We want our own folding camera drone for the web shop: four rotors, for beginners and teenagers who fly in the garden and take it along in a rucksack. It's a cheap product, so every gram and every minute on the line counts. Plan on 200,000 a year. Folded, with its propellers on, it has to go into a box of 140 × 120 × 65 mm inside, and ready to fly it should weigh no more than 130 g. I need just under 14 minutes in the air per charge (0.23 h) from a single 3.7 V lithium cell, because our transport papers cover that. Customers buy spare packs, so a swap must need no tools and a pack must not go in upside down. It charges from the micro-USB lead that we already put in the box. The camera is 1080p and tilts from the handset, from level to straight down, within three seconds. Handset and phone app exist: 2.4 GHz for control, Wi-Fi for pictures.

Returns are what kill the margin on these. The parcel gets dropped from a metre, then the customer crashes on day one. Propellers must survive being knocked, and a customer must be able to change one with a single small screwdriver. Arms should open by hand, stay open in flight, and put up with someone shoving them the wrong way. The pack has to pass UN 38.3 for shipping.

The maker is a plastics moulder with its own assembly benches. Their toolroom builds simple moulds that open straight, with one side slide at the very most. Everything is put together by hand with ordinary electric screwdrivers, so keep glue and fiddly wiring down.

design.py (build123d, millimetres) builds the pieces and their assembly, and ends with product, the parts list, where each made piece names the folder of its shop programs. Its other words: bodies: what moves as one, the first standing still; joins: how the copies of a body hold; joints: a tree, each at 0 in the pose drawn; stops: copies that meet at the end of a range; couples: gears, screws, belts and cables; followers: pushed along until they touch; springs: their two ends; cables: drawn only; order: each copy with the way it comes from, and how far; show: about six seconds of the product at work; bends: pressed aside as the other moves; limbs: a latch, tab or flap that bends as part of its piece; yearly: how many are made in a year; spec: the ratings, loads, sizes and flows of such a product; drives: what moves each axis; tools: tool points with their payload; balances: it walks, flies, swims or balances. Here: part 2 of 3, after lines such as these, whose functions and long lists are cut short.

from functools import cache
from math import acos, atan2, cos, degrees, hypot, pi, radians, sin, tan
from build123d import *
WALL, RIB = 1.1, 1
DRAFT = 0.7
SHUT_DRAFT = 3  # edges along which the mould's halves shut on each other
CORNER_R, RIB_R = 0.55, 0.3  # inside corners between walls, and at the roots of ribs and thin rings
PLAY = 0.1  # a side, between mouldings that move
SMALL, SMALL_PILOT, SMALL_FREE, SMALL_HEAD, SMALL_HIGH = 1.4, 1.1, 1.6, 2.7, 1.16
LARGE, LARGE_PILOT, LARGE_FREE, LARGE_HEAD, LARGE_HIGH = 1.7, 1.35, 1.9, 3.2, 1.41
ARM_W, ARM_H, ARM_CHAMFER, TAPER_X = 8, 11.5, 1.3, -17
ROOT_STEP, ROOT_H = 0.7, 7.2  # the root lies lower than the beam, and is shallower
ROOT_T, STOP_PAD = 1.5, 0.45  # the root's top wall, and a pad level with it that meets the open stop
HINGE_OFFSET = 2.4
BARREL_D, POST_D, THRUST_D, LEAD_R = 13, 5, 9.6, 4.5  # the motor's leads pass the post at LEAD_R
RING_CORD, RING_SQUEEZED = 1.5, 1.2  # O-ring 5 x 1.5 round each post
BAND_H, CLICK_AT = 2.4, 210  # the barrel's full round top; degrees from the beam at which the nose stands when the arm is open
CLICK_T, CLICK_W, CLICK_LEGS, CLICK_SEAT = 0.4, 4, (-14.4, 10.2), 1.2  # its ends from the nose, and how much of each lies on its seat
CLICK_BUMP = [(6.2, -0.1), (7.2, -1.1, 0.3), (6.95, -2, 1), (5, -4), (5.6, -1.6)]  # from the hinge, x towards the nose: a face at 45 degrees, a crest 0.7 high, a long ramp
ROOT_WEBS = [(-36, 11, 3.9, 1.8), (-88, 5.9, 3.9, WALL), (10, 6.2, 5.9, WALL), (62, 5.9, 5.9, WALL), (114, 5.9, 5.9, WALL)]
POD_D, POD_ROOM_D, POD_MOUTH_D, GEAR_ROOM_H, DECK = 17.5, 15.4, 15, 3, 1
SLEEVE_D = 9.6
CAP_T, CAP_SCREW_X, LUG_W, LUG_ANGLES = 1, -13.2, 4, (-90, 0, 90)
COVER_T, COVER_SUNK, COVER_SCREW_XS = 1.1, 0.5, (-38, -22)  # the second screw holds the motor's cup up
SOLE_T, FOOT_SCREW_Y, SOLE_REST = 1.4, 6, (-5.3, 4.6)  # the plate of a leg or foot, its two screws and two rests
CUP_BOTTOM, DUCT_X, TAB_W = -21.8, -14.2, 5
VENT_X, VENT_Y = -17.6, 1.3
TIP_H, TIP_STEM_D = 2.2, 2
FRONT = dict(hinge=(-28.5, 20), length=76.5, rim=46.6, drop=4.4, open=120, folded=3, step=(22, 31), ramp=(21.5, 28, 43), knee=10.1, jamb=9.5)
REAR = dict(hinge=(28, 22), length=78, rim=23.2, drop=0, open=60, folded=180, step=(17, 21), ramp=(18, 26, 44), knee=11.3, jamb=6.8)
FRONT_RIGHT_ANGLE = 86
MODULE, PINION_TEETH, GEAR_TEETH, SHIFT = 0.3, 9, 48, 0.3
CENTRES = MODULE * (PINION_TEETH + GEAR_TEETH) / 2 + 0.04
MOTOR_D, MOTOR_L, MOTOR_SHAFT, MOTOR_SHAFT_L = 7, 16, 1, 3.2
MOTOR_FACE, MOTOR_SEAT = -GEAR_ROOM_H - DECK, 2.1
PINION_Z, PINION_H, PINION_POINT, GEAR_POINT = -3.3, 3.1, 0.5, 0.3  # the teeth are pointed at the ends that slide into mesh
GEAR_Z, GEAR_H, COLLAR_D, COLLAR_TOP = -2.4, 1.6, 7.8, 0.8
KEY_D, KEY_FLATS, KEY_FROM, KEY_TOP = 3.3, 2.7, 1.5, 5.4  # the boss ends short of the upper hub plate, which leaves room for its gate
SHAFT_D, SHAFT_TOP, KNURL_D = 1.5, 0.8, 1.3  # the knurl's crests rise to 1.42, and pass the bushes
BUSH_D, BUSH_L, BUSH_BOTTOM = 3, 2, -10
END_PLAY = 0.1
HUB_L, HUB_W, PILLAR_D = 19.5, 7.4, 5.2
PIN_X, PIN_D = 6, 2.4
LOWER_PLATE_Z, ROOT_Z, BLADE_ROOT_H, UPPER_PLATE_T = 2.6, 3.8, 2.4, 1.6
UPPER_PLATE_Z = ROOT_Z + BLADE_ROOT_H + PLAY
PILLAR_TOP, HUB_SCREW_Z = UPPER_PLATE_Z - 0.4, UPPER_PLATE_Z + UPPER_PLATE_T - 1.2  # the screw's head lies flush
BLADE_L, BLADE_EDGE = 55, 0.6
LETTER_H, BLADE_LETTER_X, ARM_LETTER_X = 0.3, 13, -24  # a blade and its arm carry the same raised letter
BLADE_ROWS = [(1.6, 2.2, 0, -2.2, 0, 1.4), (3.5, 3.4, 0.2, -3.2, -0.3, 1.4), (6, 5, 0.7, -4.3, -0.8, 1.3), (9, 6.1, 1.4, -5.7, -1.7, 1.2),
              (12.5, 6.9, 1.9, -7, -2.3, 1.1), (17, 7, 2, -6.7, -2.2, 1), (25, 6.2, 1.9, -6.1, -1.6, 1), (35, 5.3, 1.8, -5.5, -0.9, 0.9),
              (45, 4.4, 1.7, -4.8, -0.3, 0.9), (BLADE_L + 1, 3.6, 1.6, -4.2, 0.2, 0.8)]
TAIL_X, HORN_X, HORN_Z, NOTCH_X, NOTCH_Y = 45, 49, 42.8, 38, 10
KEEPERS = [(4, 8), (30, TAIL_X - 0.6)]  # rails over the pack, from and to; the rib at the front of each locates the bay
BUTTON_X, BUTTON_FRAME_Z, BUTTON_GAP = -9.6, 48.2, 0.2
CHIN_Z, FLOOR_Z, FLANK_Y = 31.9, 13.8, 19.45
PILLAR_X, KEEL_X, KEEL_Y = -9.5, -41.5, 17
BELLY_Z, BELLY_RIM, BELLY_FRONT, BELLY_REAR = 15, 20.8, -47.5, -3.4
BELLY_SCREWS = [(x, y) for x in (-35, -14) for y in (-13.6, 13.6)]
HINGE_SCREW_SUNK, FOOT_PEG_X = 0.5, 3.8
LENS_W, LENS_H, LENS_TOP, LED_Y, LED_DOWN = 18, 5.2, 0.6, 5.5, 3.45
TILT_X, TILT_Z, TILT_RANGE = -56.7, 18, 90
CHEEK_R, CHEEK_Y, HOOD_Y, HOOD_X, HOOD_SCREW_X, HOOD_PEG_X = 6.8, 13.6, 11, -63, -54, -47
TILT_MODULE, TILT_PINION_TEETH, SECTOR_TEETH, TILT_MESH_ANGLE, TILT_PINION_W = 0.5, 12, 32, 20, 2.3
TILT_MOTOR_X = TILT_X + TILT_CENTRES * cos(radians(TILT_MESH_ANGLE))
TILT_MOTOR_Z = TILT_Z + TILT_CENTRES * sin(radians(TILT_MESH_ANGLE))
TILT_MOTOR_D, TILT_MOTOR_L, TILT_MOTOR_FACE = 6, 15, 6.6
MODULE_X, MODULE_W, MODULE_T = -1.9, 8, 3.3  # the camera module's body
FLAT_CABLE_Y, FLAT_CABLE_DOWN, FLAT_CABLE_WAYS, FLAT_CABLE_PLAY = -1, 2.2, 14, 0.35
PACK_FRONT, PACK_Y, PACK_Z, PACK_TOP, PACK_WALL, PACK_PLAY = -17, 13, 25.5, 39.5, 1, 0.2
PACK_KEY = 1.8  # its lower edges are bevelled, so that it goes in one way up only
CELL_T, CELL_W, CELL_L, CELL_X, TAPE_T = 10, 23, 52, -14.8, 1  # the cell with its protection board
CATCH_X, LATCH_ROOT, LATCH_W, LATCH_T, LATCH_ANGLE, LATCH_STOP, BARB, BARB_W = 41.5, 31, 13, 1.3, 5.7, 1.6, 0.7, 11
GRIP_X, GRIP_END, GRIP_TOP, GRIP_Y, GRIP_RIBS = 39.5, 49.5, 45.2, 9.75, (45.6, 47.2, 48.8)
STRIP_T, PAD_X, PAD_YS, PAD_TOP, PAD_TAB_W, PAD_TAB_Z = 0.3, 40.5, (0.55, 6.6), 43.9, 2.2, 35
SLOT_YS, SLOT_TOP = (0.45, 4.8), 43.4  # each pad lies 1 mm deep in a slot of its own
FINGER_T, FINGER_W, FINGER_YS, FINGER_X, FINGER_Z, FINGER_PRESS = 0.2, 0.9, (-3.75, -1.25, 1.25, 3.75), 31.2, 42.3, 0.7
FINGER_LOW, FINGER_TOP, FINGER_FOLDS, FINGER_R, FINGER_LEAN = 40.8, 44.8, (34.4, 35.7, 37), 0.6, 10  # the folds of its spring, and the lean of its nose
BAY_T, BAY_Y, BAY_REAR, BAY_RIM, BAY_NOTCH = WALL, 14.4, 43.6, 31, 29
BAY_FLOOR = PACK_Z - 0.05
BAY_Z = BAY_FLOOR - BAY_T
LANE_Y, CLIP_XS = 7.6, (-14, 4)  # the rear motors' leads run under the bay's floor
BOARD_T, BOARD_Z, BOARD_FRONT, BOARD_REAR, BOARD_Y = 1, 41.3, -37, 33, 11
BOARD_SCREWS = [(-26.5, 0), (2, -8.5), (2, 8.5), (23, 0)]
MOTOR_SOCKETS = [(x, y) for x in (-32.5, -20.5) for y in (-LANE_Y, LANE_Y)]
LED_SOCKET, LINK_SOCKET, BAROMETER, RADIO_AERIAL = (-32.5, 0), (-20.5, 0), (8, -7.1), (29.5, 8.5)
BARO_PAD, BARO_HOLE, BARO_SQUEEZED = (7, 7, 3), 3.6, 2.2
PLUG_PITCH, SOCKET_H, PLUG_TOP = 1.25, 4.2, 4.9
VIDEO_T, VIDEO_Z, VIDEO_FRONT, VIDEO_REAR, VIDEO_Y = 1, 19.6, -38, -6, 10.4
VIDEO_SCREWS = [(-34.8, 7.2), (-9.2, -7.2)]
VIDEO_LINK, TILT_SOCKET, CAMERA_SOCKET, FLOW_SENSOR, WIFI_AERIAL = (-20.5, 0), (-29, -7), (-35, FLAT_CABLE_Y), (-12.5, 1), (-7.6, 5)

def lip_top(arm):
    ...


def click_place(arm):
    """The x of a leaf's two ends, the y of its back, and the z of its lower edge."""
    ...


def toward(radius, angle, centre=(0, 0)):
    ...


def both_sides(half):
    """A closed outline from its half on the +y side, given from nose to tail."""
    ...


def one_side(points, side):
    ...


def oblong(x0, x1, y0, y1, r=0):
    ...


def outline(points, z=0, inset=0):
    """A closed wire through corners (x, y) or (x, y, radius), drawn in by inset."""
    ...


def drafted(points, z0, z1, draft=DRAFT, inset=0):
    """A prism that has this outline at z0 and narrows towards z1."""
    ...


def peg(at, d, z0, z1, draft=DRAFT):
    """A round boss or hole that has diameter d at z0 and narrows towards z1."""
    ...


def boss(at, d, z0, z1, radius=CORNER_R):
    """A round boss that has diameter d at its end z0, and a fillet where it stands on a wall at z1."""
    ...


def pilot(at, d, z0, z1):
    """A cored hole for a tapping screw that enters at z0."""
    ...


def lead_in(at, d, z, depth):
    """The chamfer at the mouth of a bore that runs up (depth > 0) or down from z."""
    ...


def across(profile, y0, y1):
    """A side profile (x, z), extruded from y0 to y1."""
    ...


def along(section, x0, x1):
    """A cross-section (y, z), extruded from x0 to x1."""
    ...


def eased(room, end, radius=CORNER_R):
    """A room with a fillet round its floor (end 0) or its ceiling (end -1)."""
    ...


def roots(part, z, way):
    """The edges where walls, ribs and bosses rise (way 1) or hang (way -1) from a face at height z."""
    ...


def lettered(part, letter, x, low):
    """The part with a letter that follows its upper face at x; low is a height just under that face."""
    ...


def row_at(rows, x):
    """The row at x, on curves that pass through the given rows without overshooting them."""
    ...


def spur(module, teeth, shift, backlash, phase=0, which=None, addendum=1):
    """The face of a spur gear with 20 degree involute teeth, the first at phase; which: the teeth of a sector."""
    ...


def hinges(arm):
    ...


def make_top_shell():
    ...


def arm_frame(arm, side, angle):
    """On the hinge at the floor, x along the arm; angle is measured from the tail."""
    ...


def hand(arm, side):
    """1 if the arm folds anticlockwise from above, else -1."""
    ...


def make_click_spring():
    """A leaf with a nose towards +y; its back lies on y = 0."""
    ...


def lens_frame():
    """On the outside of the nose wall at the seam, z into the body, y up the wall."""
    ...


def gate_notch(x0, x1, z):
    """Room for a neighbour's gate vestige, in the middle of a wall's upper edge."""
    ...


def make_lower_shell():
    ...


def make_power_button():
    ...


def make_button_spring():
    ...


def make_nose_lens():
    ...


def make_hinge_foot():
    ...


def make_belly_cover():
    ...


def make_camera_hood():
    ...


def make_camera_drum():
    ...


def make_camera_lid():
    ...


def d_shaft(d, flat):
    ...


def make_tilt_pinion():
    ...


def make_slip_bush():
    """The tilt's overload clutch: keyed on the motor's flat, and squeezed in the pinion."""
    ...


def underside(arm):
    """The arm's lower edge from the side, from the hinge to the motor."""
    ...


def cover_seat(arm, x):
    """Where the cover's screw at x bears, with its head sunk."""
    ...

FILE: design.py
def arm_body(arm):
    """Beam, hinge barrel, pod and motor sleeve in one, for an arm that folds anticlockwise."""
    top, half, motor = -arm["drop"], ARM_W / 2, (-CENTRES, 0)
    bottom, widest, root = top - ARM_H, top - ARM_CHAMFER, top - ROOT_STEP
    hinge, lean = (-arm["length"], HINGE_OFFSET), ARM_H * tan(radians(DRAFT))
    near, far = (hinge[0] + s for s in arm["step"])
    with BuildPart() as body:
        beam = [(half - ARM_CHAMFER, top), (half, widest), (half - lean, bottom)]
        add(along(beam + [(-y, z) for y, z in beam[::-1]], hinge[0], -CENTRES))
        add(across(underside(arm) + [(TAPER_X, bottom - 1), (hinge[0] - 8, bottom - 1)], -5, 5), mode=Mode.SUBTRACT)
        add(drafted([(hinge[0] - 9, -5), (near - 1, -5), (far + 1, 5), (hinge[0] - 9, 5)], root, top + 0.1, -55), mode=Mode.SUBTRACT)  # the slanted step
        add(peg(hinge, BARREL_D, widest, root - ROOT_H))
        add(peg(hinge, BARREL_D, widest, root, 8))
        add(drafted(oblong(hinge[0] + 2.5, hinge[0] + arm["jamb"], -half - STOP_PAD, 0.5 - half), widest, widest - 1.6, SHUT_DRAFT))
        # the channel for the leads, and its way round the hub and out of the barrel
        for ceiling, x0, x1 in ((top - WALL, far + 2.5, -CENTRES), (root - ROOT_T, hinge[0], far + 3)):
            channel = [(half - WALL - 0.55, ceiling), (half - WALL - 0.05, ceiling - 0.5), (half - WALL + lean - 0.07, bottom - 1)]
            add(along(channel + [(-y, z) for y, z in channel[::-1]], x0, x1), mode=Mode.SUBTRACT)
        add(eased(peg(hinge, BARREL_D - 2, bottom, root - ROOT_T), -1, RIB_R), mode=Mode.SUBTRACT)
        add(drafted([hinge, toward(12, 122, hinge), toward(16, 190, hinge), toward(12, 255, hinge)], bottom, root - BAND_H), mode=Mode.SUBTRACT)
        click = Pos(*hinge) * Rot(0, 0, CLICK_AT)  # the detent's bump, and a lead-in for the leaf beside it
        add(click * across([(BARREL_D / 2 - 0.6, root - BAND_H - 0.1), (BARREL_D / 2 + 0.1, root - BAND_H - 0.1), (BARREL_D / 2 + 0.1, root - BAND_H + 0.9)], -1, 3), mode=Mode.SUBTRACT)
        add([click * drafted(CLICK_BUMP, widest, end) for end in (root - PLAY, root - BAND_H + 0.05)])
        hub_bottom = root - ROOT_H - 2 * PLAY + RING_SQUEEZED
        add(peg(hinge, POST_D + 2.3, root - 0.5, hub_bottom))
        for angle, end, depth, thick in ROOT_WEBS:
            web = Pos(*hinge) * Rot(0, 0, angle) * drafted(oblong(POST_D / 2 + 0.3, end, -thick / 2, thick / 2), root - depth, root - 0.5, -DRAFT)
            add(web & along(oblong(WALL / 2 - half, BARREL_D, bottom, top), hinge[0] - BARREL_D, 0))
        add(peg(hinge, THRUST_D, root - 0.5, root + 2 * PLAY - 0.01))  # the friction ring presses this face against the top shell
        add(peg(hinge, POST_D + 2 * PLAY, root + 2 * PLAY, bottom), mode=Mode.SUBTRACT)
        add(lead_in(hinge, POST_D + 2 * PLAY, root + 2 * PLAY, -0.4), mode=Mode.SUBTRACT)
        # the pod
        add(peg((0, 0), POD_D, 0, bottom))
        for angle in LUG_ANGLES:
            add(Rot(0, 0, angle) * (drafted(oblong(7, 10, -LUG_W / 2, LUG_W / 2), 0.6, -2.6) & peg((0, 0), POD_D + 0.7, 1, -3)))
        add(eased(peg((0, 0), POD_MOUTH_D, bottom, MOTOR_FACE), -1), mode=Mode.SUBTRACT)
        add(peg(motor, SLEEVE_D, widest, bottom))
        add(peg(motor, SLEEVE_D, widest, 0))
        add([peg((CAP_SCREW_X, 0), 4, widest, end) for end in (0, min(widest - 0.5, MOTOR_FACE - 0.6))])
        if arm["drop"]:  # a collar where the screw's boss rises from the beam
            add(peg((CAP_SCREW_X + 1, 0), 6.6, widest, top + 2, 2))
        add(eased(peg((0, 0), POD_ROOM_D, -GEAR_ROOM_H, 2, -DRAFT), 0), mode=Mode.SUBTRACT)
        add(peg(motor, 4.4, MOTOR_FACE - 1, 1, -DRAFT), mode=Mode.SUBTRACT)
        add(peg(motor, MOTOR_D - 0.04, MOTOR_FACE, MOTOR_FACE - MOTOR_SEAT - 1, 0), mode=Mode.SUBTRACT)  # seat of a 7 mm coreless motor
        ribs = [Pos(*motor) * Rot(0, 0, angle) * drafted(oblong(MOTOR_D / 2 - 0.05, 5, -0.4, 0.4), 0, bottom + 0.6, 0) for angle in (60, 180, 300)]
        add(peg(motor, MOTOR_D + 0.15, MOTOR_FACE - MOTOR_SEAT, bottom, -DRAFT).cut(*ribs), mode=Mode.SUBTRACT)  # three crush ribs steady it
        add(peg(motor, MOTOR_D + 0.15, MOTOR_FACE - MOTOR_SEAT, MOTOR_FACE - MOTOR_SEAT + 0.4, 25), mode=Mode.SUBTRACT)
        add(peg(motor, MOTOR_D + 0.6, bottom, bottom + 0.4, 30), mode=Mode.SUBTRACT)
        add(boss((0, 0), BUSH_D + 2.15, BUSH_BOTTOM, MOTOR_FACE))  # boss with two seats for bushes 1.5 x 3 x 2
        add(peg((0, 0), SHAFT_D + 0.7, BUSH_BOTTOM, 0), mode=Mode.SUBTRACT)
        for mouth, way in ((-GEAR_ROOM_H, -1), (BUSH_BOTTOM, 1)):
            add(peg((0, 0), BUSH_D - 0.04, mouth, mouth + way * BUSH_L, 0), mode=Mode.SUBTRACT)
            add(lead_in((0, 0), BUSH_D - 0.1, mouth, way * 0.3), mode=Mode.SUBTRACT)
        add(drafted(oblong(6, 10, -TAB_W / 2 - PLAY, TAB_W / 2 + PLAY), bottom - 1, bottom + SOLE_T), mode=Mode.SUBTRACT)  # notch for the foot's tab
        add([peg((SOLE_REST[0], side * SOLE_REST[1]), 2, bottom + SOLE_T, MOTOR_FACE + 0.5, -DRAFT) for side in (-1, 1)])
        bosses = [((0, y), 3.6, bottom + SOLE_T, MOTOR_FACE) for y in (-FOOT_SCREW_Y, FOOT_SCREW_Y)]
        bosses += [((x, 0), 3, cover_seat(arm, x) + COVER_T, top - WALL) for x in COVER_SCREW_XS]
        for at, d, mouth, ceiling in bosses:
            add(peg(at, d, mouth, ceiling + 0.5, -DRAFT))
            add(pilot(at, SMALL_PILOT, mouth, min(mouth + 7, ceiling)), mode=Mode.SUBTRACT)
        add(pilot((CAP_SCREW_X, 0), SMALL_PILOT, 0, -3.6), mode=Mode.SUBTRACT)
        with BuildSketch(Plane.XY.offset(top + 1)):  # vents
            with Locations((VENT_X, -VENT_Y), (VENT_X, VENT_Y)):
                SlotOverall(3.6, 1.1)
        extrude(amount=-1 - WALL - 0.2, mode=Mode.SUBTRACT)
    return body.part


@cache
def front_arm():
    return arm_body(FRONT)


def make_front_left_arm():
    return lettered(front_arm(), "A", ARM_LETTER_X, -FRONT["drop"] - 0.5)


def make_front_right_arm():
    with BuildPart() as arm:
        add(front_arm())
        mirror(about=Plane.XZ, mode=Mode.REPLACE)
    return lettered(arm.part, "B", ARM_LETTER_X, -FRONT["drop"] - 0.5)


@cache
def rear_arm():
    return arm_body(REAR)


def make_rear_right_arm():
    return lettered(rear_arm(), "A", ARM_LETTER_X, -REAR["drop"] - 0.5)


def make_rear_left_arm():
    with BuildPart() as arm:
        add(rear_arm())
        mirror(about=Plane.XZ, mode=Mode.REPLACE)
    return lettered(arm.part, "B", ARM_LETTER_X, -REAR["drop"] - 0.5)


DUCT = oblong(DUCT_X - 1.9, -CENTRES, -2.1, 2.1, 1.4)
CUP_VENTS = [oblong(-CENTRES - 1.5, -CENTRES - 0.6, -5, 5), oblong(DUCT_X - 2.2, DUCT_X, -0.45, 0.45)]


def cover_edge(arm):
    """The cover's lower face from the side: sunk at the root, where it swings over the shell's lip."""
    (_, root), (ramp_x, _), *beam = underside(arm)
    return [(-arm["length"] + BARREL_D / 2, root + COVER_SUNK), (ramp_x - 1, root + COVER_SUNK), *beam]


def arm_cover(arm):
    """The strip that closes the channel, with the cup that holds the motor in and the duct for its leads."""
    bottom, motor, half = -arm["drop"] - ARM_H, (-CENTRES, 0), ARM_W / 2 - WALL - 0.15
    floor = CUP_BOTTOM + WALL
    with BuildPart() as cover:
        edge = [*cover_edge(arm), (-CENTRES - SLEEVE_D / 2 - PLAY, bottom)]
        add(across(edge + [(x, z + COVER_T) for x, z in edge[::-1]], -half, half))
        for x in COVER_SCREW_XS:
            add(peg((x, 0), 2 * half - 0.2, cover_seat(arm, x) - 0.8, cover_seat(arm, x) + COVER_T))
        near = COVER_SCREW_XS[1]
        for side in (-1, 1):  # ribs from the nearer screw to the cup
            add(drafted(one_side(oblong(near, edge[-1][0] - 0.05, half - 0.05 - RIB, half - 0.05), side), bottom + 0.8, cover_seat(arm, near) + COVER_T - 0.05))
        add(peg(motor, SLEEVE_D - 0.2, bottom, CUP_BOTTOM))
        add(drafted(DUCT, bottom, CUP_BOTTOM))
        chamfer(cover.edges().group_by(Axis.Z)[0], 0.4)
        add(peg(motor, MOTOR_D + 0.1, MOTOR_FACE - MOTOR_L, bottom + 2, -DRAFT), mode=Mode.SUBTRACT)
        add(drafted(oblong(DUCT_X - 0.85, -CENTRES + 1.5, -1.05, 1.05, 0.4), floor, bottom + 2, -DRAFT), mode=Mode.SUBTRACT)
        add(peg(motor, MOTOR_D - 1.4, floor, bottom, 0), mode=Mode.SUBTRACT)
        add([drafted(plan, MOTOR_FACE - MOTOR_L + 1.5, bottom + 2, -SHUT_DRAFT) for plan in CUP_VENTS], mode=Mode.SUBTRACT)
        for x in COVER_SCREW_XS:
            add(peg((x, 0), SMALL_HEAD + 0.4, cover_seat(arm, x), bottom - 1, -DRAFT), mode=Mode.SUBTRACT)
            add(peg((x, 0), SMALL_FREE, bottom - 1, bottom + 5, 0), mode=Mode.SUBTRACT)
    return cover.part


def make_front_arm_cover():
    return arm_cover(FRONT)


def make_rear_arm_cover():
    return arm_cover(REAR)


# Legs and feet: origin on the rotor axis at the pod's lower edge. Sections: z, inner x, outer x, half width.
LEG_H = FRONT["rim"] - FRONT["drop"] - ARM_H - TIP_H
FOOT_H = REAR["rim"] - REAR["drop"] - ARM_H
LEG_ROWS = [(0, -3.8, 7.4, 3.5), (-LEG_H, -0.7, 5.1, 2.7)]
FOOT_ROWS = [(0, -3.8, 7.2, 4), (-FOOT_H, -3.5, 6, 3.5)]
LEG_WINDOW, FOOT_WINDOW = (2.2, -1.5, -16.5), (4.4, -0.4, -7.2)  # width, top, bottom
TIP_X = (LEG_ROWS[1][1] + LEG_ROWS[1][2]) / 2


def leg_section(rows, z, wall=0):
    _, x0, x1, half = row_at(rows, z) if rows[0][0] < rows[1][0] else row_at(rows[::-1], z)
    return outline([(x0, -half, 1.3), (x1, -half, half - 0.2), (x1, half, half - 0.2), (x0, half, 1.3)], z, wall)


def leg_body(rows, wall=0):
    return Solid.make_loft([leg_section(rows, z, wall) for z in (SOLE_T + 1 if wall else 0, rows[1][0] + wall)], ruled=True)


def window(size, x0, x1):
    width, top, bottom = size
    return Plane.YZ * drafted(oblong(-width / 2, width / 2, bottom, top, width / 2 - 0.3), x0, x1, -DRAFT)


def pod_floor(rows, size, tab_x, toe):
    """The plate that closes a pod from below, with its leg or foot."""
    with BuildPart() as floor:
        add(leg_body(rows))
        fillet(floor.edges().group_by(Axis.Z)[0], toe)
        with BuildSketch():
            Circle(tab_x)
            Rectangle(2 * tab_x, TAB_W, align=(Align.MIN, Align.CENTER), mode=Mode.INTERSECT)
            Circle(POD_MOUTH_D / 2 - PLAY)
            with Locations((-CENTRES, 0)):
                Circle(SLEEVE_D / 2 + 0.05, mode=Mode.SUBTRACT)
            with Locations((0, -FOOT_SCREW_Y), (0, FOOT_SCREW_Y)):
                Circle(SMALL_FREE / 2, mode=Mode.SUBTRACT)
        extrude(amount=SOLE_T)
        add(leg_body(rows, WALL), mode=Mode.SUBTRACT)
        add(window(size, 3, 9), mode=Mode.SUBTRACT)
    return floor.part


def make_front_leg():
    with BuildPart() as leg:
        add(pod_floor(LEG_ROWS, LEG_WINDOW, POD_D / 2 + 0.8, 0.2))
        add(peg((TIP_X, 0), TIP_STEM_D, -LEG_H - 1, -LEG_H + 2, 0), mode=Mode.SUBTRACT)
    return leg.part


def make_rear_foot():
    return pod_floor(FOOT_ROWS, FOOT_WINDOW, POD_D / 2 - 0.15, 1.1)


def make_leg_tip():
    with BuildPart() as tip:
        add(Pos(-TIP_X, 0, LEG_H) * Solid.make_loft([leg_section(LEG_ROWS, z) for z in (-LEG_H, -LEG_H - TIP_H)], ruled=True))
        fillet(tip.edges().group_by(Axis.Z)[0], 0.9)
        add(peg((0, 0), TIP_STEM_D, 0, WALL + 0.05, 0))  # a barbed stem
        add(peg((0, 0), TIP_STEM_D + 0.6, WALL + 0.05, WALL + 1.4, 20))
    return tip.part


def make_pod_cap():  # three lugs of the pod clock it
    with BuildPart() as cap:
        with BuildSketch():
            Circle(POD_D / 2 - 0.1)
            add(Face(outline(both_sides([(CAP_SCREW_X - 2.2, 1.3, 1.2), (-CENTRES - 1, 4.2, 3), (-4, 5.5)]))))
            with Locations(*[Rot(0, 0, angle) * Pos(POD_ROOM_D / 2 + 0.9, 0) for angle in LUG_ANGLES]):
                Rectangle(2.6, LUG_W + 2 * PLAY, mode=Mode.SUBTRACT)
        extrude(amount=CAP_T)
        add(peg((0, 0), 13, CAP_T, CAP_T + 0.25, 30))
        for angle in LUG_ANGLES:  # a low rib on each side of each lug
            add([Rot(0, 0, angle + turn) * drafted(oblong(6, POD_D / 2 - 0.4, -0.5, 0.5), CAP_T, CAP_T + 0.35, 20) for turn in (-28, 28)])
        with BuildSketch():
            Circle(COLLAR_D / 2 + 0.3)
            with Locations((-CENTRES - 0.3, 0)):
                Circle(1.9)
            with Locations((CAP_SCREW_X, 0)):
                Circle(SMALL_FREE / 2)
        extrude(amount=2 * CAP_T, mode=Mode.SUBTRACT)
    return cap.part


# ---- Rotor drive and rotor


def make_pinion():
    with BuildPart() as pinion:
        teeth, points = spur(MODULE, PINION_TEETH, SHIFT, 0.02), spur(MODULE, PINION_TEETH, SHIFT, 0.35, addendum=-0.3)
        extrude(teeth, amount=PINION_H - PINION_POINT)
        loft([Pos(0, 0, PINION_H - PINION_POINT) * teeth, Pos(0, 0, PINION_H) * points], ruled=True)
        add(peg((0, 0), MOTOR_SHAFT - 0.02, 0, MOTOR_FACE + MOTOR_SHAFT_L - PINION_Z, 0), mode=Mode.SUBTRACT)  # pressed on the shaft's knurl until the shaft's end seats
        add(lead_in((0, 0), MOTOR_SHAFT - 0.1, 0, 0.3), mode=Mode.SUBTRACT)
    return pinion.part


def key(grow, z0, z1):
    """The gear's boss with its two flats; grown, the hub's bore."""
    with BuildPart() as boss:
        add(peg((0, 0), KEY_D + 2 * grow + 0.15 - (z0 - GEAR_Z) * 2 * tan(radians(DRAFT)), z0, z1))
        for side in (-1, 1):
            add(drafted(one_side(oblong(-3, 3, KEY_FLATS / 2 + grow + 0.04, 4), side), KEY_FROM + 2 * grow, z1 + 1, -DRAFT), mode=Mode.SUBTRACT)
    return boss.part


def make_gear():
    with BuildPart() as gear:
        phase = 180 + 180 / GEAR_TEETH
        teeth = Pos(0, 0, GEAR_Z + GEAR_POINT) * spur(MODULE, GEAR_TEETH, -SHIFT, 0.03, phase)
        extrude(teeth, amount=GEAR_H - GEAR_POINT)
        loft([Pos(0, 0, GEAR_Z) * spur(MODULE, GEAR_TEETH, -SHIFT, 0.25, phase, addendum=0.3), teeth], ruled=True)
        add(peg((0, 0), 11.6, GEAR_Z, GEAR_Z + 0.6, 10), mode=Mode.SUBTRACT)
        add(peg((0, 0), KEY_D, -GEAR_ROOM_H + END_PLAY, GEAR_Z + 1, -5))
        add(peg((0, 0), COLLAR_D, GEAR_Z + GEAR_H, COLLAR_TOP))  # the collar that shows in the cap
        add(peg((0, 0), COLLAR_D - 1.9, GEAR_Z + GEAR_H, COLLAR_TOP, -DRAFT), mode=Mode.SUBTRACT)
        add(key(0, GEAR_Z + 1, KEY_TOP))
        Hole(SMALL_PILOT / 2)
        add(peg((0, 0), KNURL_D - 0.07, -GEAR_ROOM_H, SHAFT_TOP, 0), mode=Mode.SUBTRACT)  # pressed on the shaft's knurl
        add(lead_in((0, 0), KNURL_D - 0.07, END_PLAY - GEAR_ROOM_H, 0.3), mode=Mode.SUBTRACT)
    return gear.part


SHAFT_PROFILE = [(0, BUSH_BOTTOM - 0.7), (1.15, BUSH_BOTTOM - 0.7), (1.35, BUSH_BOTTOM - 0.5), (1.35, BUSH_BOTTOM - 0.1), (SHAFT_D / 2 - 0.015, BUSH_BOTTOM - 0.1),
                 (SHAFT_D / 2 - 0.015, END_PLAY - GEAR_ROOM_H), (KNURL_D / 2, 0.3 - GEAR_ROOM_H), (KNURL_D / 2, SHAFT_TOP - 0.2), (KNURL_D / 2 - 0.12, SHAFT_TOP), (0, SHAFT_TOP)]


def make_rotor_shaft():  # stepped down and knurled where the gear sits
    with BuildPart() as shaft:
        with BuildSketch(Plane.XZ):
            Polygon(*SHAFT_PROFILE, align=None)
        revolve(axis=Axis.Z)
    return shaft.part


def make_lower_hub_plate():
    with BuildPart() as plate:
        with BuildSketch(Plane.XY.offset(LOWER_PLATE_Z)):
            RectangleRounded(HUB_L - 0.5, HUB_W - 0.2, 3)
        extrude(amount=ROOT_Z - PLAY - LOWER_PLATE_Z)
        add(peg((0, 0), PILLAR_D + 0.5, LOWER_PLATE_Z, GEAR_Z + GEAR_H))
        add(peg((0, 0), PILLAR_D, LOWER_PLATE_Z + 0.5, PILLAR_TOP))
        for x in (-PIN_X, PIN_X):
            add(peg((x, 0), PIN_D, ROOT_Z - PLAY, UPPER_PLATE_Z + 0.6))
        chamfer(plate.edges().group_by(Axis.Z)[-1], 0.2)
        add(key(0.04, GEAR_Z + GEAR_H, UPPER_PLATE_Z), mode=Mode.SUBTRACT)
        add(lead_in((0, 0), KEY_D + 0.2, GEAR_Z + GEAR_H, 0.3), mode=Mode.SUBTRACT)
    return plate.part


def make_upper_hub_plate():
    with BuildPart() as plate:
        with BuildSketch():
            RectangleRounded(HUB_L, HUB_W, 3)
        extrude(amount=UPPER_PLATE_T)
        chamfer(plate.edges().group_by(Axis.Z)[-1], 0.6)
        for side in (-1, 1):  # a bevel along the middle of each side
            add(along([(side * (HUB_W / 2 - 1.5), UPPER_PLATE_T), (side * (HUB_W / 2 + 0.3), 0.6), (side * (HUB_W / 2 + 0.3), UPPER_PLATE_T)], -5.3, 5.3), mode=Mode.SUBTRACT)
        with BuildSketch(Plane.XY.offset(UPPER_PLATE_T)):
            SlotOverall(HUB_L - 4, 1.4)
        extrude(amount=-0.2, mode=Mode.SUBTRACT)
        add(peg((0, 0), PILLAR_D - 0.1, 0, PILLAR_TOP - UPPER_PLATE_Z))  # bears on the pillar
        with Locations((0, 0, UPPER_PLATE_T)):
            CounterBoreHole(SMALL_FREE / 2, SMALL_HEAD / 2 + 0.15, UPPER_PLATE_Z + UPPER_PLATE_T - HUB_SCREW_Z)
        with BuildSketch():
            with Locations((-PIN_X, 0), (PIN_X, 0)):
                Circle(PIN_D / 2 + 0.02)
        extrude(amount=0.7, mode=Mode.SUBTRACT)
    return plate.part


BLADE_STATIONS = [1.6, 3.5, 6, 9, 12.5, 16, 20, 25, 31, 37, 43, 49, BLADE_L + 1]


def camber_line(x):
    """Leading edge, crest and trailing edge of the blade at x, and its thickness there."""
    _, lead_y, lead_z, trail_y, trail_z, thick = row_at(BLADE_ROWS, x)
    lead, trail = Vector(x, lead_y, lead_z + BLADE_ROOT_H / 2), Vector(x, trail_y, trail_z + BLADE_ROOT_H / 2)
    return lead, (lead + trail) / 2 + Vector(0, 0, 0.05 * (lead_y - trail_y) * min(x / 12, 1)), trail, thick


def aerofoil(x):
    lead, crest, trail, thick = camber_line(x)
    edge, belly = Vector(0, 0, BLADE_EDGE / 2), Vector(0, 0, thick / 2)
    return Wire([Edge.make_three_point_arc(lead + edge, crest + belly + Vector(0, 0, 0.02), trail + edge), Edge.make_line(trail + edge, trail - edge),
                 Edge.make_three_point_arc(trail - edge, crest - belly, lead - edge), Edge.make_line(lead - edge, lead + edge)])


@cache
def blade_body():
    """Turns anticlockwise from above."""
    with BuildPart() as blade:
        add(Solid.make_loft([aerofoil(x) for x in BLADE_STATIONS]))
        tip = [(0, -9), (BLADE_L - 6, -9), (BLADE_L - 6, -4.9), (BLADE_L - 0.2, -4.1, 1), (BLADE_L, 3.5, 1.6), (BLADE_L - 6, 4.4), (BLADE_L - 6, 9), (0, 9)]
        add(drafted(tip, -4, 6, 0), mode=Mode.INTERSECT)
        with BuildSketch():  # the root, a teardrop
            Circle(2.9)
            add(Face(outline([(0.9, -2.7), (8, 0, 1.3), (0.9, 2.7)])))
        extrude(amount=BLADE_ROOT_H)
        with BuildSketch(Plane.XY.offset(BLADE_ROOT_H)):
            add(Face(outline([(2.5, -1.25, 0.3), (5.7, 0, 0.5), (2.5, 1.25, 0.3)])))
        extrude(amount=-0.5, mode=Mode.SUBTRACT)
        Hole(PIN_D / 2 + PLAY)
        add(lead_in((0, 0), PIN_D + 2 * PLAY, 0, 0.3), mode=Mode.SUBTRACT)
    return blade.part


def make_blade_b():
    return lettered(blade_body(), "B", BLADE_LETTER_X, 0)


def make_blade_a():
    with BuildPart() as blade:
        add(blade_body())
        mirror(about=Plane.XZ, mode=Mode.REPLACE)
    return lettered(blade.part, "A", BLADE_LETTER_X, 0)


# ---- Pack and boards

PACK = both_sides([(PACK_FRONT, PACK_Y - 1.5, 0.6), (PACK_FRONT + 2, PACK_Y, 1.2), (TAIL_X, PACK_Y, 1.2)])
PACK_FLOOR, LID_Z = PACK_Z + WALL, PACK_TOP - PACK_WALL
CHARGER_X, CHARGER_Z, CHARGER_T, CHARGER_W, CHARGER_H = PAD_X + STRIP_T, 33, 0.8, 20, 8  # its board stands across the tail, against the pads' tabs


def pack_bevels(grow=0, x0=PACK_FRONT - 1, x1=TAIL_X + 1):
    """What the pack's two lower edges lack."""
    size = PACK_KEY + 1.4 * grow
    corner = [(PACK_Y - size - 0.4, PACK_Z - 0.4), (PACK_Y + 0.5, PACK_Z - 0.4), (PACK_Y + 0.5, PACK_Z + size + 0.5)]
    return [along([(side * y, z) for y, z in corner], x0, x1) for side in (-1, 1)]

def make_battery_bay():
    """A trough that guides the pack and keeps the leads out of its way. Its front wall backs the flight board, and it seats the leaves of the detents."""
    front, inner, draft = PACK_FRONT - 1.35, PACK_Y + 0.05, 0.55
    with BuildPart() as bay:
        add(drafted(oblong(front, BAY_REAR, -BAY_Y, BAY_Y), BAY_Z, BOARD_Z + BOARD_T - PLAY, draft))
        mouth = [(PACK_FRONT + 0.05, inner, 0.7), (BAY_REAR - 1.2, inner, 2), (BAY_REAR + 1.8, inner + 1.4, 0.7)]
        add(eased(drafted(both_sides(mouth), BAY_FLOOR, 45, -draft), 0), mode=Mode.SUBTRACT)
        add(gate_notch(front - 1, PACK_FRONT + 1, LID_Z - 1.5), mode=Mode.SUBTRACT)  # clears the gates on the pack's nose
        add(across([(PACK_FRONT + 0.5, 45), (PACK_FRONT + 0.7, PACK_TOP), (PILLAR_X, BAY_RIM), (50, BAY_RIM), (50, 45)], -20, 20), mode=Mode.SUBTRACT)
        add(drafted(oblong(front - 1, PACK_FRONT + 1, -BOARD_Y - PLAY, BOARD_Y + PLAY), BOARD_Z, 45, -3), mode=Mode.SUBTRACT)
        add([drafted(oblong(x - 0.06, x + RIB + 0.06, -20, 20), BAY_NOTCH, BAY_RIM + 1, -2) for x, _ in KEEPERS], mode=Mode.SUBTRACT)
        add(pack_bevels(-PACK_PLAY, LATCH_ROOT + 1, BAY_REAR - 0.4))
        with BuildSketch(Plane.XY.offset(BAY_Z)):
            with Locations((CATCH_X, 0)):  # the latch's barb drops in here
                Rectangle(3.4, BARB_W + 1, align=(Align.MAX, Align.CENTER))
            with Locations((sum(CLIP_XS) / 2 + 2, 0)):  # a window between the leads lets the cell's heat out
                RectangleRounded(24, 2 * LANE_Y - 5.2, 2)
        extrude(amount=BAY_T, mode=Mode.SUBTRACT)
        _, end, back, low = click_place(FRONT)
        add([drafted(one_side(oblong(end - CLICK_SEAT, end + 0.5, BOARD_Y + 0.15, back), side), low + CLICK_W - 0.2, BAY_Z, -draft) for side in (-1, 1)])
        *ends, back, low = click_place(REAR)
        for end, way in zip(ends, (-1, 1)):  # a cross rib behind each pair of the rear leaves' ends, with a slot for each
            rib = lambda u0, u1, y0, y1, z=low - PLAY: drafted(oblong(*sorted((end + way * u0, end + way * u1)), y0, y1), z, BAY_Z, -draft)
            arch = along([(-back + 1.5, low - 1), (back - 1.5, low - 1), (back - 5, BAY_Z - 2.5), (5 - back, BAY_Z - 2.5)], end - 2, end + 2)
            add(rib(PLAY, PLAY + WALL, -back - 2.2, back + 2.2).cut(arch))
            for side in (-1, 1):
                add(rib(-CLICK_SEAT, 2.6, *sorted((side * (back - 1.3), side * back))))
                add(rib(-CLICK_SEAT, 0.5, *sorted((side * (back + 1.1), side * (back + 2.2)))))
                add(rib(-CLICK_SEAT + 0.1, 0.5, *sorted((side * (back - 0.5), side * (back + 1.5))), low + CLICK_W + 0.05))
                add(drafted(one_side(oblong(end - 2.7, end + 2.7, BAY_Y - 0.6, back + 2.3), side), BAY_Z, BAY_FLOOR, draft))
        for x in CLIP_XS:  # forks that pinch each pair of leads
            add([drafted(oblong(x, x + 2, y - RIB / 2, y + RIB / 2), BAY_Z - 1.8, BAY_Z, -draft) for lane in (-LANE_Y, LANE_Y) for y in (lane - 1.2, lane + 1.2)])
    return bay.part


def make_pack_tray():
    with BuildPart() as tray:
        add(drafted(PACK, LID_Z, PACK_Z))
        chamfer(tray.edges().group_by(Axis.Z)[0], 0.4)
        add(pack_bevels(), mode=Mode.SUBTRACT)
        add(drafted(PACK, LID_Z, PACK_FLOOR, DRAFT, PACK_WALL).cut(*pack_bevels(PACK_WALL)), mode=Mode.SUBTRACT)
        with BuildSketch(Plane.XY.offset(PACK_Z - 1)):  # two slots leave the latch's tongue
            with Locations(*[(LATCH_ROOT, side * (LATCH_W + 1) / 2) for side in (-1, 1)]):
                Rectangle(TAIL_X - LATCH_ROOT, 1, align=(Align.MIN, Align.CENTER))
        extrude(amount=PACK_FLOOR - PACK_Z + 1, mode=Mode.SUBTRACT)
        add(along(oblong(-LATCH_W / 2 - 1, LATCH_W / 2 + 1, PACK_FLOOR, PACK_Z + LATCH_T + LATCH_STOP), TAIL_X - 2, TAIL_X + 1), mode=Mode.SUBTRACT)  # the wall over it is its stop
        catch = CATCH_X - 0.1
        add(across([(catch - 3, PACK_Z), (catch - 0.6, PACK_Z - BARB), (catch, PACK_Z - BARB), (catch, PACK_Z)], -BARB_W / 2, BARB_W / 2))
        with BuildSketch(Plane.XY.offset(PACK_Z)):  # the tongue ends in a ribbed tab: a finger lifts it with 4 N and pulls, against a thumb on the lid's grip
            add(Face(outline(both_sides([(LATCH_ROOT - 3, LATCH_W / 2), (GRIP_END, LATCH_W / 2, 1)]))))
        extrude(amount=LATCH_T)
        add([drafted(oblong(x - 0.45, x + 0.45, 1 - LATCH_W / 2, LATCH_W / 2 - 1), PACK_Z, PACK_Z - 0.6, 15) for x in GRIP_RIBS])
        add(along(oblong(-4.1, 4.1, CHARGER_Z - 1.6, CHARGER_Z + 1.6, 0.6), TAIL_X - 2, TAIL_X + 1), mode=Mode.SUBTRACT)  # takes a micro-USB B plug
        for side in (-1, 1):  # the charger slides onto a ledge between two ribs, which take the plug's push and pull
            inner = LATCH_W / 2 + 1.4
            ribs = [(oblong(CHARGER_X + CHARGER_T + PLAY, TAIL_X - 0.7, inner, inner + RIB), CHARGER_Z),
                    (oblong(CHARGER_X - 0.5, CHARGER_X + 1.5, inner, inner + RIB), CHARGER_Z - CHARGER_H / 2),
                    (oblong(CHARGER_X - 1.3, CHARGER_X - PLAY, CHARGER_W / 2 - 1.4, PACK_Y - 0.7), CHARGER_Z)]
            add([drafted(one_side(plan, side), top, PACK_FLOOR - 0.5, -DRAFT).cut(*pack_bevels(0.5)) for plan, top in ribs])
        add(drafted(oblong(CHARGER_X - PLAY, CHARGER_X + CHARGER_T + PLAY, -CHARGER_W / 2 - 0.3, CHARGER_W / 2 + 0.3), CHARGER_Z - 0.7, CHARGER_Z + 0.1, -30), mode=Mode.SUBTRACT)
    return tray.part


def grip_room(grow=0):
    return drafted(oblong(PAD_X - 0.1, TAIL_X - PACK_WALL, PACK_WALL - GRIP_Y, GRIP_Y - PACK_WALL), LID_Z - 1, GRIP_TOP - WALL + grow, DRAFT, -grow)


def under_grip(grow=0):
    room = drafted(oblong(TAIL_X - 0.1, GRIP_END + 3, -GRIP_Y - 1, GRIP_Y + 1), LID_Z - 1, GRIP_TOP - 1.4 + grow, SHUT_DRAFT, -grow)
    return eased(room, -1, CORNER_R + grow)


def pad_slots(grow=0):
    """The slots' fronts lean, where the core shuts on the cavity."""
    front = drafted(oblong(GRIP_X - 0.05, TAIL_X, -GRIP_Y, GRIP_Y), SLOT_TOP + grow, LID_Z - 1, -SHUT_DRAFT, -grow)
    return [drafted(one_side(oblong(GRIP_X - 1, PAD_X + 0.2, *SLOT_YS), side), SLOT_TOP + grow, LID_Z - 1, -0.55, -grow) & front for side in (-1, 1)]


def make_pack_lid():
    """Carries the cell, the charger and the pads, so that all are soldered in the open. Its raised tail shrouds the pads, centres in the roof's notch, and is the grip."""
    with BuildPart() as lid:
        add(drafted(PACK, LID_Z, PACK_TOP))
        chamfer(lid.edges().group_by(Axis.Z)[-1], 0.4)
        add(drafted(PACK, LID_Z, LID_Z - 0.7, 3, PACK_WALL + 0.05))  # tongue that locates it for welding
        add(eased(drafted(oblong(PACK_FRONT, TAIL_X, -PACK_Y, PACK_Y, 3.4), LID_Z - 0.7, LID_Z, 3, PACK_WALL + 1.2), -1), mode=Mode.SUBTRACT)
        add(drafted(oblong(GRIP_X - 0.05, GRIP_END, -GRIP_Y, GRIP_Y, 1), LID_Z, GRIP_TOP))
        fillet(roots(lid.part, PACK_TOP, 1), CORNER_R)
        add([drafted(oblong(x - 0.45, x + 0.45, 1.5 - GRIP_Y, GRIP_Y - 1.5), GRIP_TOP, GRIP_TOP + 0.5, 15) for x in GRIP_RIBS])
        add([grip_room(), under_grip(), *pad_slots()], mode=Mode.SUBTRACT)
        middle, roof = sum(FINGER_YS[2:]) / 2, GRIP_TOP - 0.5
        add(drafted(oblong(PAD_X - 0.5, TAIL_X - 0.6, 0.02 - SLOT_YS[0], SLOT_YS[0] - 0.02), LID_Z, roof, -0.55))  # the wall between the two poles
        for side in (-1, 1):
            behind = CHARGER_X + CHARGER_T
            ribs = [(oblong(CHARGER_X + 0.07, TAIL_X - 0.6, middle - RIB / 2, middle + RIB / 2), LID_Z, roof),  # backs the pad
                    (oblong(PAD_X - 0.5, TAIL_X - 0.6, PAD_YS[1] + 0.15, PAD_YS[1] + 0.15 + RIB), LID_Z, roof),
                    (oblong(behind + 0.06, behind + 1.1, GRIP_Y - 0.8, CHARGER_W / 2 + 0.6), CHARGER_Z + 0.3, LID_Z + 0.3),  # corner posts of the charger
                    (oblong(CHARGER_X - 0.2, behind + 1.15, CHARGER_W / 2 + 0.1, CHARGER_W / 2 + 1.1), CHARGER_Z + 0.3, LID_Z + 0.3)]
            add([drafted(one_side(plan, side), low, high, -DRAFT) for plan, low, high in ribs])
        guard = CELL_X + CELL_L + 0.5
        add(drafted(oblong(guard, guard + RIB, -3, 3), CHARGER_Z - 1.5, LID_Z + 0.5, -DRAFT))  # keeps the cell off the charger's socket
    return lid.part


PAD_SHOULDER = LID_Z + 0.3
PAD = [(PAD_YS[0], PAD_SHOULDER, 0.3), (PAD_YS[1] - PAD_TAB_W, PAD_SHOULDER, 0.3), (PAD_YS[1] - PAD_TAB_W, PAD_TAB_Z, 0.3), (PAD_YS[1], PAD_TAB_Z, 0.3),
       (PAD_YS[1], PAD_TOP, 0.3), (PAD_YS[0], PAD_TOP, 0.3)]


def make_pack_pad():
    """Flat, with a solder tab; it is turned over for the other pole."""
    with BuildPart() as pad:
        with BuildSketch():
            add(Face(outline([(y, z - PAD_TOP, r) for y, z, r in PAD])))
        extrude(amount=STRIP_T)
    return pad.part


FINGER_HOLE, PIN_HOLE, AERIAL_HOLE, BOARD_HOLE = 1.1, 0.5, 0.7, 1.7
AERIAL_SCREEN = (RADIO_AERIAL[0] + 2, RADIO_AERIAL[1])


def pin_places(at, count):
    return [(at[0], at[1] + (k - (count - 1) / 2) * PLUG_PITCH) for k in range(count)]


def bare_board(x0, x1, y, thick, holes):
    with BuildPart() as board:
        with BuildSketch():
            with Locations(((x0 + x1) / 2, 0)):
                RectangleRounded(x1 - x0, 2 * y, 1.5)
            for d, places in holes:
                with Locations(*places):
                    Circle(d / 2, mode=Mode.SUBTRACT)
        extrude(amount=thick)
    return board.part


def make_flight_board():
    pins = [p for at in MOTOR_SOCKETS for p in pin_places(at, 2)] + pin_places(LED_SOCKET, 3) + pin_places(LINK_SOCKET, 4)
    return bare_board(BOARD_FRONT, BOARD_REAR, BOARD_Y, BOARD_T,
                      [(BOARD_HOLE, BOARD_SCREWS), (PIN_HOLE, pins), (FINGER_HOLE, [(FINGER_X, y) for y in FINGER_YS]), (AERIAL_HOLE, [RADIO_AERIAL, AERIAL_SCREEN])])


def make_video_board():
    pins = pin_places(VIDEO_LINK, 4) + pin_places(TILT_SOCKET, 2)
    return bare_board(VIDEO_FRONT, VIDEO_REAR, VIDEO_Y, VIDEO_T, [(BOARD_HOLE, VIDEO_SCREWS), (PIN_HOLE, pins), (AERIAL_HOLE, [WIFI_AERIAL])])


CELL_TAPE = (30, 18, TAPE_T)


def foam(length, width, thick, hole=0):
    with BuildPart() as pad:
        with BuildSketch():
            RectangleRounded(length, width, 1)
            if hole:
                Circle(hole / 2, mode=Mode.SUBTRACT)
        extrude(amount=thick)
    return pad.part


def make_barometer_pad():
    """An open-cell ring, stuck to the board round the sensor and capped by the top shell: its sides let the pressure through and keep the draught out."""
    return foam(*BARO_PAD, BARO_HOLE)


def make_cell_tape():
    return foam(*CELL_TAPE)


# ---- Bought parts

ON_FLOOR, HANGING = (Align.CENTER, Align.CENTER, Align.MIN), (Align.CENTER, Align.CENTER, Align.MAX)


def tapping_screw(d, length, head, high):
    with BuildPart() as screw:
        with BuildSketch(Plane.XZ):
            with BuildLine():
                Polyline((head / 2, high / 2), (head / 2, 0), (d / 2, 0), (d / 2, 0.8 * d - length), (0.15, -length), (0, -length), (0, high), (0.3 * head, high))
                RadiusArc((0.3 * head, high), (head / 2, high / 2), high * 0.7)
            make_face()
        revolve(axis=Axis.Z)
        with BuildSketch(Plane.XY.offset(high)):  # cross recess
            Rectangle(0.55 * head, 0.13 * head)
            Rectangle(0.13 * head, 0.55 * head)
        extrude(amount=-0.6 * high, mode=Mode.SUBTRACT)
    return screw.part


def make_short_screw():
    return tapping_screw(SMALL, 4, SMALL_HEAD, SMALL_HIGH)


def make_long_screw():
    return tapping_screw(SMALL, 5, SMALL_HEAD, SMALL_HIGH)


def make_hinge_screw():
    return tapping_screw(LARGE, 8, LARGE_HEAD, LARGE_HIGH)


def make_motor_can():
    with BuildPart() as can:
        Cylinder(MOTOR_D / 2, MOTOR_L, align=HANGING)
        fillet(can.edges().group_by(Axis.Z)[-1], 0.4)
        Cylinder(1.25, 0.5, align=ON_FLOOR)
        with Locations((0, 0, 0.5)):
            Hole(MOTOR_SHAFT / 2 + 0.03, MOTOR_L - 1.5)
    return can.part


def make_motor_shaft():
    with BuildPart() as shaft:
        with Locations((0, 0, MOTOR_SHAFT_L)):
            Cylinder(MOTOR_SHAFT / 2, MOTOR_SHAFT_L + MOTOR_L - 3, align=HANGING)
        chamfer(shaft.edges().group_by(Axis.Z)[-1], 0.1)
    return shaft.part


def make_bush():
    with BuildPart() as bush:
        Cylinder(BUSH_D / 2, BUSH_L, align=ON_FLOOR)
        Hole(SHAFT_D / 2)
        chamfer(bush.edges().filter_by(GeomType.CIRCLE), 0.1)
    return bush.part


def make_friction_ring():
    with BuildPart() as ring:
        Torus((POST_D + RING_CORD) / 2, RING_CORD / 2)
    return ring.part


def make_tilt_motor():
    with BuildPart() as case:
        Cylinder(TILT_MOTOR_D / 2, TILT_MOTOR_L, align=HANGING)
        chamfer(case.edges().filter_by(GeomType.CIRCLE), 0.2)
        Hole(1.03, 3)
    return case.part


def make_tilt_motor_shaft():
    with BuildPart() as shaft:
        Cylinder(1, 2.9, align=HANGING)
        Cylinder(1, 0.4, align=ON_FLOOR)
        extrude(d_shaft(2, 0.6), amount=3)
    return shaft.part


def make_camera_module():
    """Looks along z."""
    with BuildPart() as module:
        Box(MODULE_W, MODULE_W, MODULE_T, align=HANGING)
        Cylinder(3, 3.3, align=ON_FLOOR)
        with Locations((0, 0, 3.3)):
            CounterSinkHole(0.9, 1.8, 0.6, 120)
    return module.part


def make_flow_sensor():
    """Looks along z from the board's face."""
    with BuildPart() as sensor:
        Box(6, 6, 2, align=ON_FLOOR)
        Cylinder(2.2, 3.8, align=ON_FLOOR)
        with Locations((0, 0, 3.8)):
            CounterSinkHole(0.6, 1.3, 0.5, 120)
    return sensor.part


def make_barometer():
    with BuildPart() as sensor:
        Box(2.5, 2, 0.95, align=ON_FLOOR)
    return sensor.part


SWITCH_W, SWITCH_H, SWITCH_BODY_H, SWITCH_KNOB_D, SWITCH_TRAVEL = 6, 4.3, 3.5, 3.5, 0.25


def make_switch_body():
    side = SWITCH_W / 2
    leg = [(side - 0.3, 1), (side - 0.3, 1.3), (side + 0.7, 1.3), (side + 0.7, 0.3), (side + 1.5, 0.3), (side + 1.5, 0), (side + 0.4, 0), (side + 0.4, 1)]
    with BuildPart() as body:
        Box(SWITCH_W, SWITCH_W, SWITCH_BODY_H, align=ON_FLOOR)
        with Locations((0, 0, SWITCH_BODY_H)):
            Hole(SWITCH_KNOB_D / 2 + 0.1, 0.8 + SWITCH_TRAVEL)
        for y in (-2.25, 2.25):
            for way in (-1, 1):
                add(across([(way * x, z) for x, z in leg], y - 0.35, y + 0.35))
    return body.part


def make_switch_knob():
    with BuildPart() as knob:
        with Locations((0, 0, SWITCH_H)):
            Cylinder(SWITCH_KNOB_D / 2, SWITCH_H - SWITCH_BODY_H + 0.8, align=HANGING)
        chamfer(knob.edges().group_by(Axis.Z)[-1], 0.15)
    return knob.part


def make_led():
    with BuildPart() as led:
        Cylinder(1.9, 1, align=ON_FLOOR)
        Cylinder(1.5, 5.16, align=ON_FLOOR)
        fillet(led.edges().group_by(Axis.Z)[-1], 1.4)
        with Locations((-1.27, 0), (1.27, 0)):
            Box(0.5, 0.5, 4, align=HANGING)
    return led.part


def plug_section(ways, grow=0):
    """A plug of 1.25 pitch with its key."""
    half = (ways - 1) * PLUG_PITCH / 2 + 1.05 + grow
    return [(-1.1 - grow, -half), (0.7 + grow, -half), (0.7 + grow, -0.5 - grow), (1.2 + grow, -0.5 - grow), (1.2 + grow, 0.5 + grow), (0.7 + grow, 0.5 + grow),
            (0.7 + grow, half), (-1.1 - grow, half)]


def socket(ways):
    with BuildPart() as housing:
        Box(3.2, (ways - 1) * PLUG_PITCH + 3, SOCKET_H, align=ON_FLOOR)
        add(drafted(plug_section(ways), 1, SOCKET_H, 0), mode=Mode.SUBTRACT)
        with Locations(*pin_places((0, 0), ways)):
            Cylinder(0.2, 2, align=HANGING)
    return housing.part


def plug(ways):
    with BuildPart() as housing:
        add(drafted(plug_section(ways, 0.015), 1, PLUG_TOP, 0))
        with Locations((0, 0, PLUG_TOP)):
            Box(3, (ways - 1) * PLUG_PITCH + 3, PLUG_TOP - SOCKET_H - 0.1, align=HANGING)
    return housing.part


def make_two_way_socket():
    return socket(2)


def make_two_way_plug():
    return plug(2)


def make_three_way_socket():
    return socket(3)


def make_three_way_plug():
    return plug(3)


def make_four_way_socket():
    return socket(4)


def make_four_way_plug():
    return plug(4)


def make_flat_cable_socket():
    with BuildPart() as housing:
        Box(3.4, FLAT_CABLE_WAYS / 2 + 2.5, 1, align=ON_FLOOR)
    return housing.part


def make_battery_finger():
    """One way of the battery connector: a leg through the board, a spring of three folds and a curled nose. Drawn free; its travel takes up the pack's play."""
    nose = PAD_X + FINGER_PRESS - FINGER_T / 2 + FINGER_R * (tan(radians(45 + FINGER_LEAN / 2)) - 1)
    curl = FINGER_Z + FINGER_R
    folds = [(x, z) for k, x in enumerate(FINGER_FOLDS) for z in (FINGER_TOP, FINGER_LOW)[::(-1) ** k]]
    with BuildPart() as finger:
        with BuildSketch(Plane.XZ):
            with BuildLine():
                FilletPolyline((FINGER_X, BOARD_Z - 0.9), (FINGER_X, FINGER_TOP), *folds, (nose - (curl - FINGER_LOW) * tan(radians(FINGER_LEAN)), FINGER_LOW),
                               (nose, curl), (nose - 2.5, curl), radius=FINGER_R)
            trace(line_width=FINGER_T)
        extrude(amount=FINGER_W / 2, both=True)
    return finger.part


def make_finger_housing():
    """The connector's comb; it lies on the board and against its rear edge."""
    front, rear, top, half = FINGER_X - 1.4, NOTCH_X - 0.3, BOARD_Z + 4.1, FINGER_YS[-1] + 1.5
    with BuildPart() as housing:
        add(across([(front, BOARD_Z + BOARD_T), (BOARD_REAR, BOARD_Z + BOARD_T), (BOARD_REAR, FINGER_LOW - 0.7), (rear, FINGER_LOW - 0.7), (rear, top), (front, top)], -half, half))
        way = [(FINGER_X - 0.2, BOARD_Z), (BOARD_REAR + 0.6, BOARD_Z), (BOARD_REAR + 0.6, FINGER_LOW - 0.2), (rear, FINGER_LOW - 0.2), (rear, FINGER_TOP + 0.2), (FINGER_X - 0.2, FINGER_TOP + 0.2)]
        add([across(way, y - FINGER_W / 2 - 0.04, y + FINGER_W / 2 + 0.04) for y in FINGER_YS], mode=Mode.SUBTRACT)
    return housing.part


def make_cell():
    with BuildPart() as cell:
        Box(CELL_L, CELL_W, CELL_T, align=(Align.MIN, Align.CENTER, Align.MIN))
        fillet(cell.edges().filter_by(Axis.X), 2.5)
    return cell.part


def make_charger():
    with BuildPart() as module:
        Box(CHARGER_T, CHARGER_W, CHARGER_H, align=(Align.MIN, Align.CENTER, Align.CENTER))
        add(along(oblong(-3.75, 3.75, -1.25, 1.25, 0.5), -2, 3))  # micro-USB B socket, 7.5 x 2.5 x 5
        add(along(oblong(-3.45, 3.45, -0.93, 0.93, 0.3), -1, 3), mode=Mode.SUBTRACT)
    return module.part


# ---- Where everything stands

# Each corner: name, arm, side, angle of the arm from the tail, angle of the hub, angles of its two blades, turning sense from above
CORNERS = [("front left", FRONT, -1, FRONT["open"], -79, (-52, 160), -1), ("front right", FRONT, 1, FRONT_RIGHT_ANGLE, 17, (89, 116), 1),
           ("rear left", REAR, -1, REAR["open"], -12, (-11, 62), 1), ("rear right", REAR, 1, REAR["open"], 21, (86, 95), -1)]
FLIP = Rot(180, 0, 0)


def pod_frame(arm, side, angle):
    return arm_frame(arm, side, angle) * Pos(arm["length"], -hand(arm, side) * HINGE_OFFSET, arm["rim"])


PODS = [pod_frame(arm, side, angle) for _, arm, side, angle, *_ in CORNERS]
UNDERSIDES = [pod * Pos(0, 0, -corner[1]["drop"] - ARM_H) for pod, corner in zip(PODS, CORNERS)]
HUB_TURNS = [hub - side * angle for _, _, side, angle, hub, *_ in CORNERS]
ROTORS = [pod * Rot(0, 0, turn) for pod, turn in zip(PODS, HUB_TURNS)]
MOTORS = [pod * Pos(-CENTRES, 0, MOTOR_FACE) for pod in PODS]
PINIONS = [pod * Pos(-CENTRES, 0, PINION_Z) * Rot(0, 0, -turn * GEAR_TEETH / PINION_TEETH) for pod, turn in zip(PODS, HUB_TURNS)]
FOLDS = [[(angle - corner[4] - 180 * k + 180) % 360 - 180 for k, angle in enumerate(corner[5])] for corner in CORNERS]
BLADES = [[rotor * Rot(0, 0, 180 * k) * Pos(PIN_X, 0, ROOT_Z) * Rot(0, 0, fold) for k, fold in enumerate(folds)] for rotor, folds in zip(ROTORS, FOLDS)]
HINGE_SEATS = [Pos(*at, lip_top(arm)) for arm in (FRONT, REAR) for at in hinges(arm)]
CLICKS = [Pos(arm["hinge"][0], side * click_place(arm)[2], click_place(arm)[3] + CLICK_W * (side < 0)) * Rot(180 * (side < 0), 0, 0) for arm in (FRONT, REAR) for side in (-1, 1)]
PADS = [Plane((PAD_X + STRIP_T * (side < 0), 0, PAD_TOP), x_dir=(0, side, 0), z_dir=(side, 0, 0)).location for side in (-1, 1)]
CAMERA = Location((TILT_X, 0, TILT_Z), (-90, 0, 0))
TILT_MOTOR = Location((TILT_MOTOR_X, TILT_MOTOR_FACE, TILT_MOTOR_Z), (-90, 0, 0)) * Rot(0, 0, 180 - TILT_MESH_ANGLE)
LEDS = [lens_frame() * Pos(x, -LED_DOWN, 7.6) * FLIP for x in (-LED_Y, LED_Y)]
BOARD_TOP, VIDEO_TOP = BOARD_Z + BOARD_T, VIDEO_Z + VIDEO_T
TWO_WAYS = [Pos(*at, BOARD_Z) * FLIP for at in MOTOR_SOCKETS] + [Pos(*TILT_SOCKET, VIDEO_TOP)]
THREE_WAY = Pos(*LED_SOCKET, BOARD_Z) * FLIP  # the lamps' plug fits no motor's socket
FOUR_WAYS = [Pos(*LINK_SOCKET, BOARD_Z) * FLIP, Pos(*VIDEO_LINK, VIDEO_TOP)]

if __name__ == "__main__":
    short_screw, long_screw, hinge_screw = make_short_screw(), make_long_screw(), make_hinge_screw()
    front_cover, rear_cover, leg, tip, foot, cap = make_front_arm_cover(), make_rear_arm_cover(), make_front_leg(), make_leg_tip(), make_rear_foot(), make_pod_cap()
    can, motor_shaft, pinion, gear, rotor_shaft, bush = make_motor_can(), make_motor_shaft(), make_pinion(), make_gear(), make_rotor_shaft(), make_bush()
    lower_plate, upper_plate, blade_a, blade_b = make_lower_hub_plate(), make_upper_hub_plate(), make_blade_a(), make_blade_b()
    ring, hinge_foot, led, finger, pad = make_friction_ring(), make_hinge_foot(), make_led(), make_battery_finger(), make_pack_pad()
    leaf = make_click_spring()
    socket_2, plug_2, socket_4, plug_4 = make_two_way_socket(), make_two_way_plug(), make_four_way_socket(), make_four_way_plug()
    assembly = Compound(children=[
        Location() * make_top_shell(),  # Top shell
        Location() * make_lower_shell(),  # Lower shell
        Location() * make_battery_bay(),  # Battery bay
        *[place * leaf for place in CLICKS],  # Click spring
        Location() * make_power_button(),  # Power button
        lens_frame() * make_nose_lens(),  # Nose lens
        *[place * led for place in LEDS],  # LED
        *[Pos(*at, FLOOR_Z) * hinge_foot for at in hinges(REAR)],  # Hinge foot
        *[seat * Pos(0, 0, RING_SQUEEZED / 2) * ring for seat in HINGE_SEATS],  # Friction ring
        *[Pos(*at, CHIN_Z + HINGE_SCREW_SUNK) * FLIP * hinge_screw for at in hinges(FRONT)],  # Hinge screw
        *[Pos(*at, FLOOR_Z - WALL) * FLIP * hinge_screw for at in hinges(REAR)],  # Hinge screw
        Location() * make_belly_cover(),  # Belly cover
        *[Pos(*at, BELLY_RIM - 1) * FLIP * short_screw for at in BELLY_SCREWS],  # Belly screw
        Location() * make_camera_hood(),  # Camera hood
        Pos(HOOD_SCREW_X, 0, CHIN_Z - WALL) * FLIP * short_screw,  # Hood screw
        CAMERA * make_camera_drum(),  # Camera drum
        CAMERA * make_camera_lid(),  # Camera lid
        CAMERA * Pos(MODULE_X, 0, 0) * Rot(0, -90, 0) * make_camera_module(),  # Camera module
        TILT_MOTOR * make_tilt_motor(),  # Tilt motor
        TILT_MOTOR * make_tilt_motor_shaft(),  # Tilt motor shaft
        TILT_MOTOR * Pos(0, 0, 0.4) * make_tilt_pinion(),  # Tilt pinion
        TILT_MOTOR * Pos(0, 0, 0.4) * make_slip_bush(),  # Slip bush
        Pos(0, 0, BOARD_Z) * make_flight_board(),  # Flight board
        *[Pos(*at, BOARD_Z) * FLIP * short_screw for at in BOARD_SCREWS],  # Board screw
        Pos(BUTTON_X, 0, BOARD_TOP) * make_switch_body(),  # Switch body
        Pos(BUTTON_X, 0, BOARD_TOP) * make_switch_knob(),  # Switch knob
        Pos(BUTTON_X, 0, BOARD_TOP + SWITCH_BODY_H) * make_button_spring(),  # Button spring
        Pos(*BAROMETER, BOARD_TOP) * make_barometer(),  # Barometer
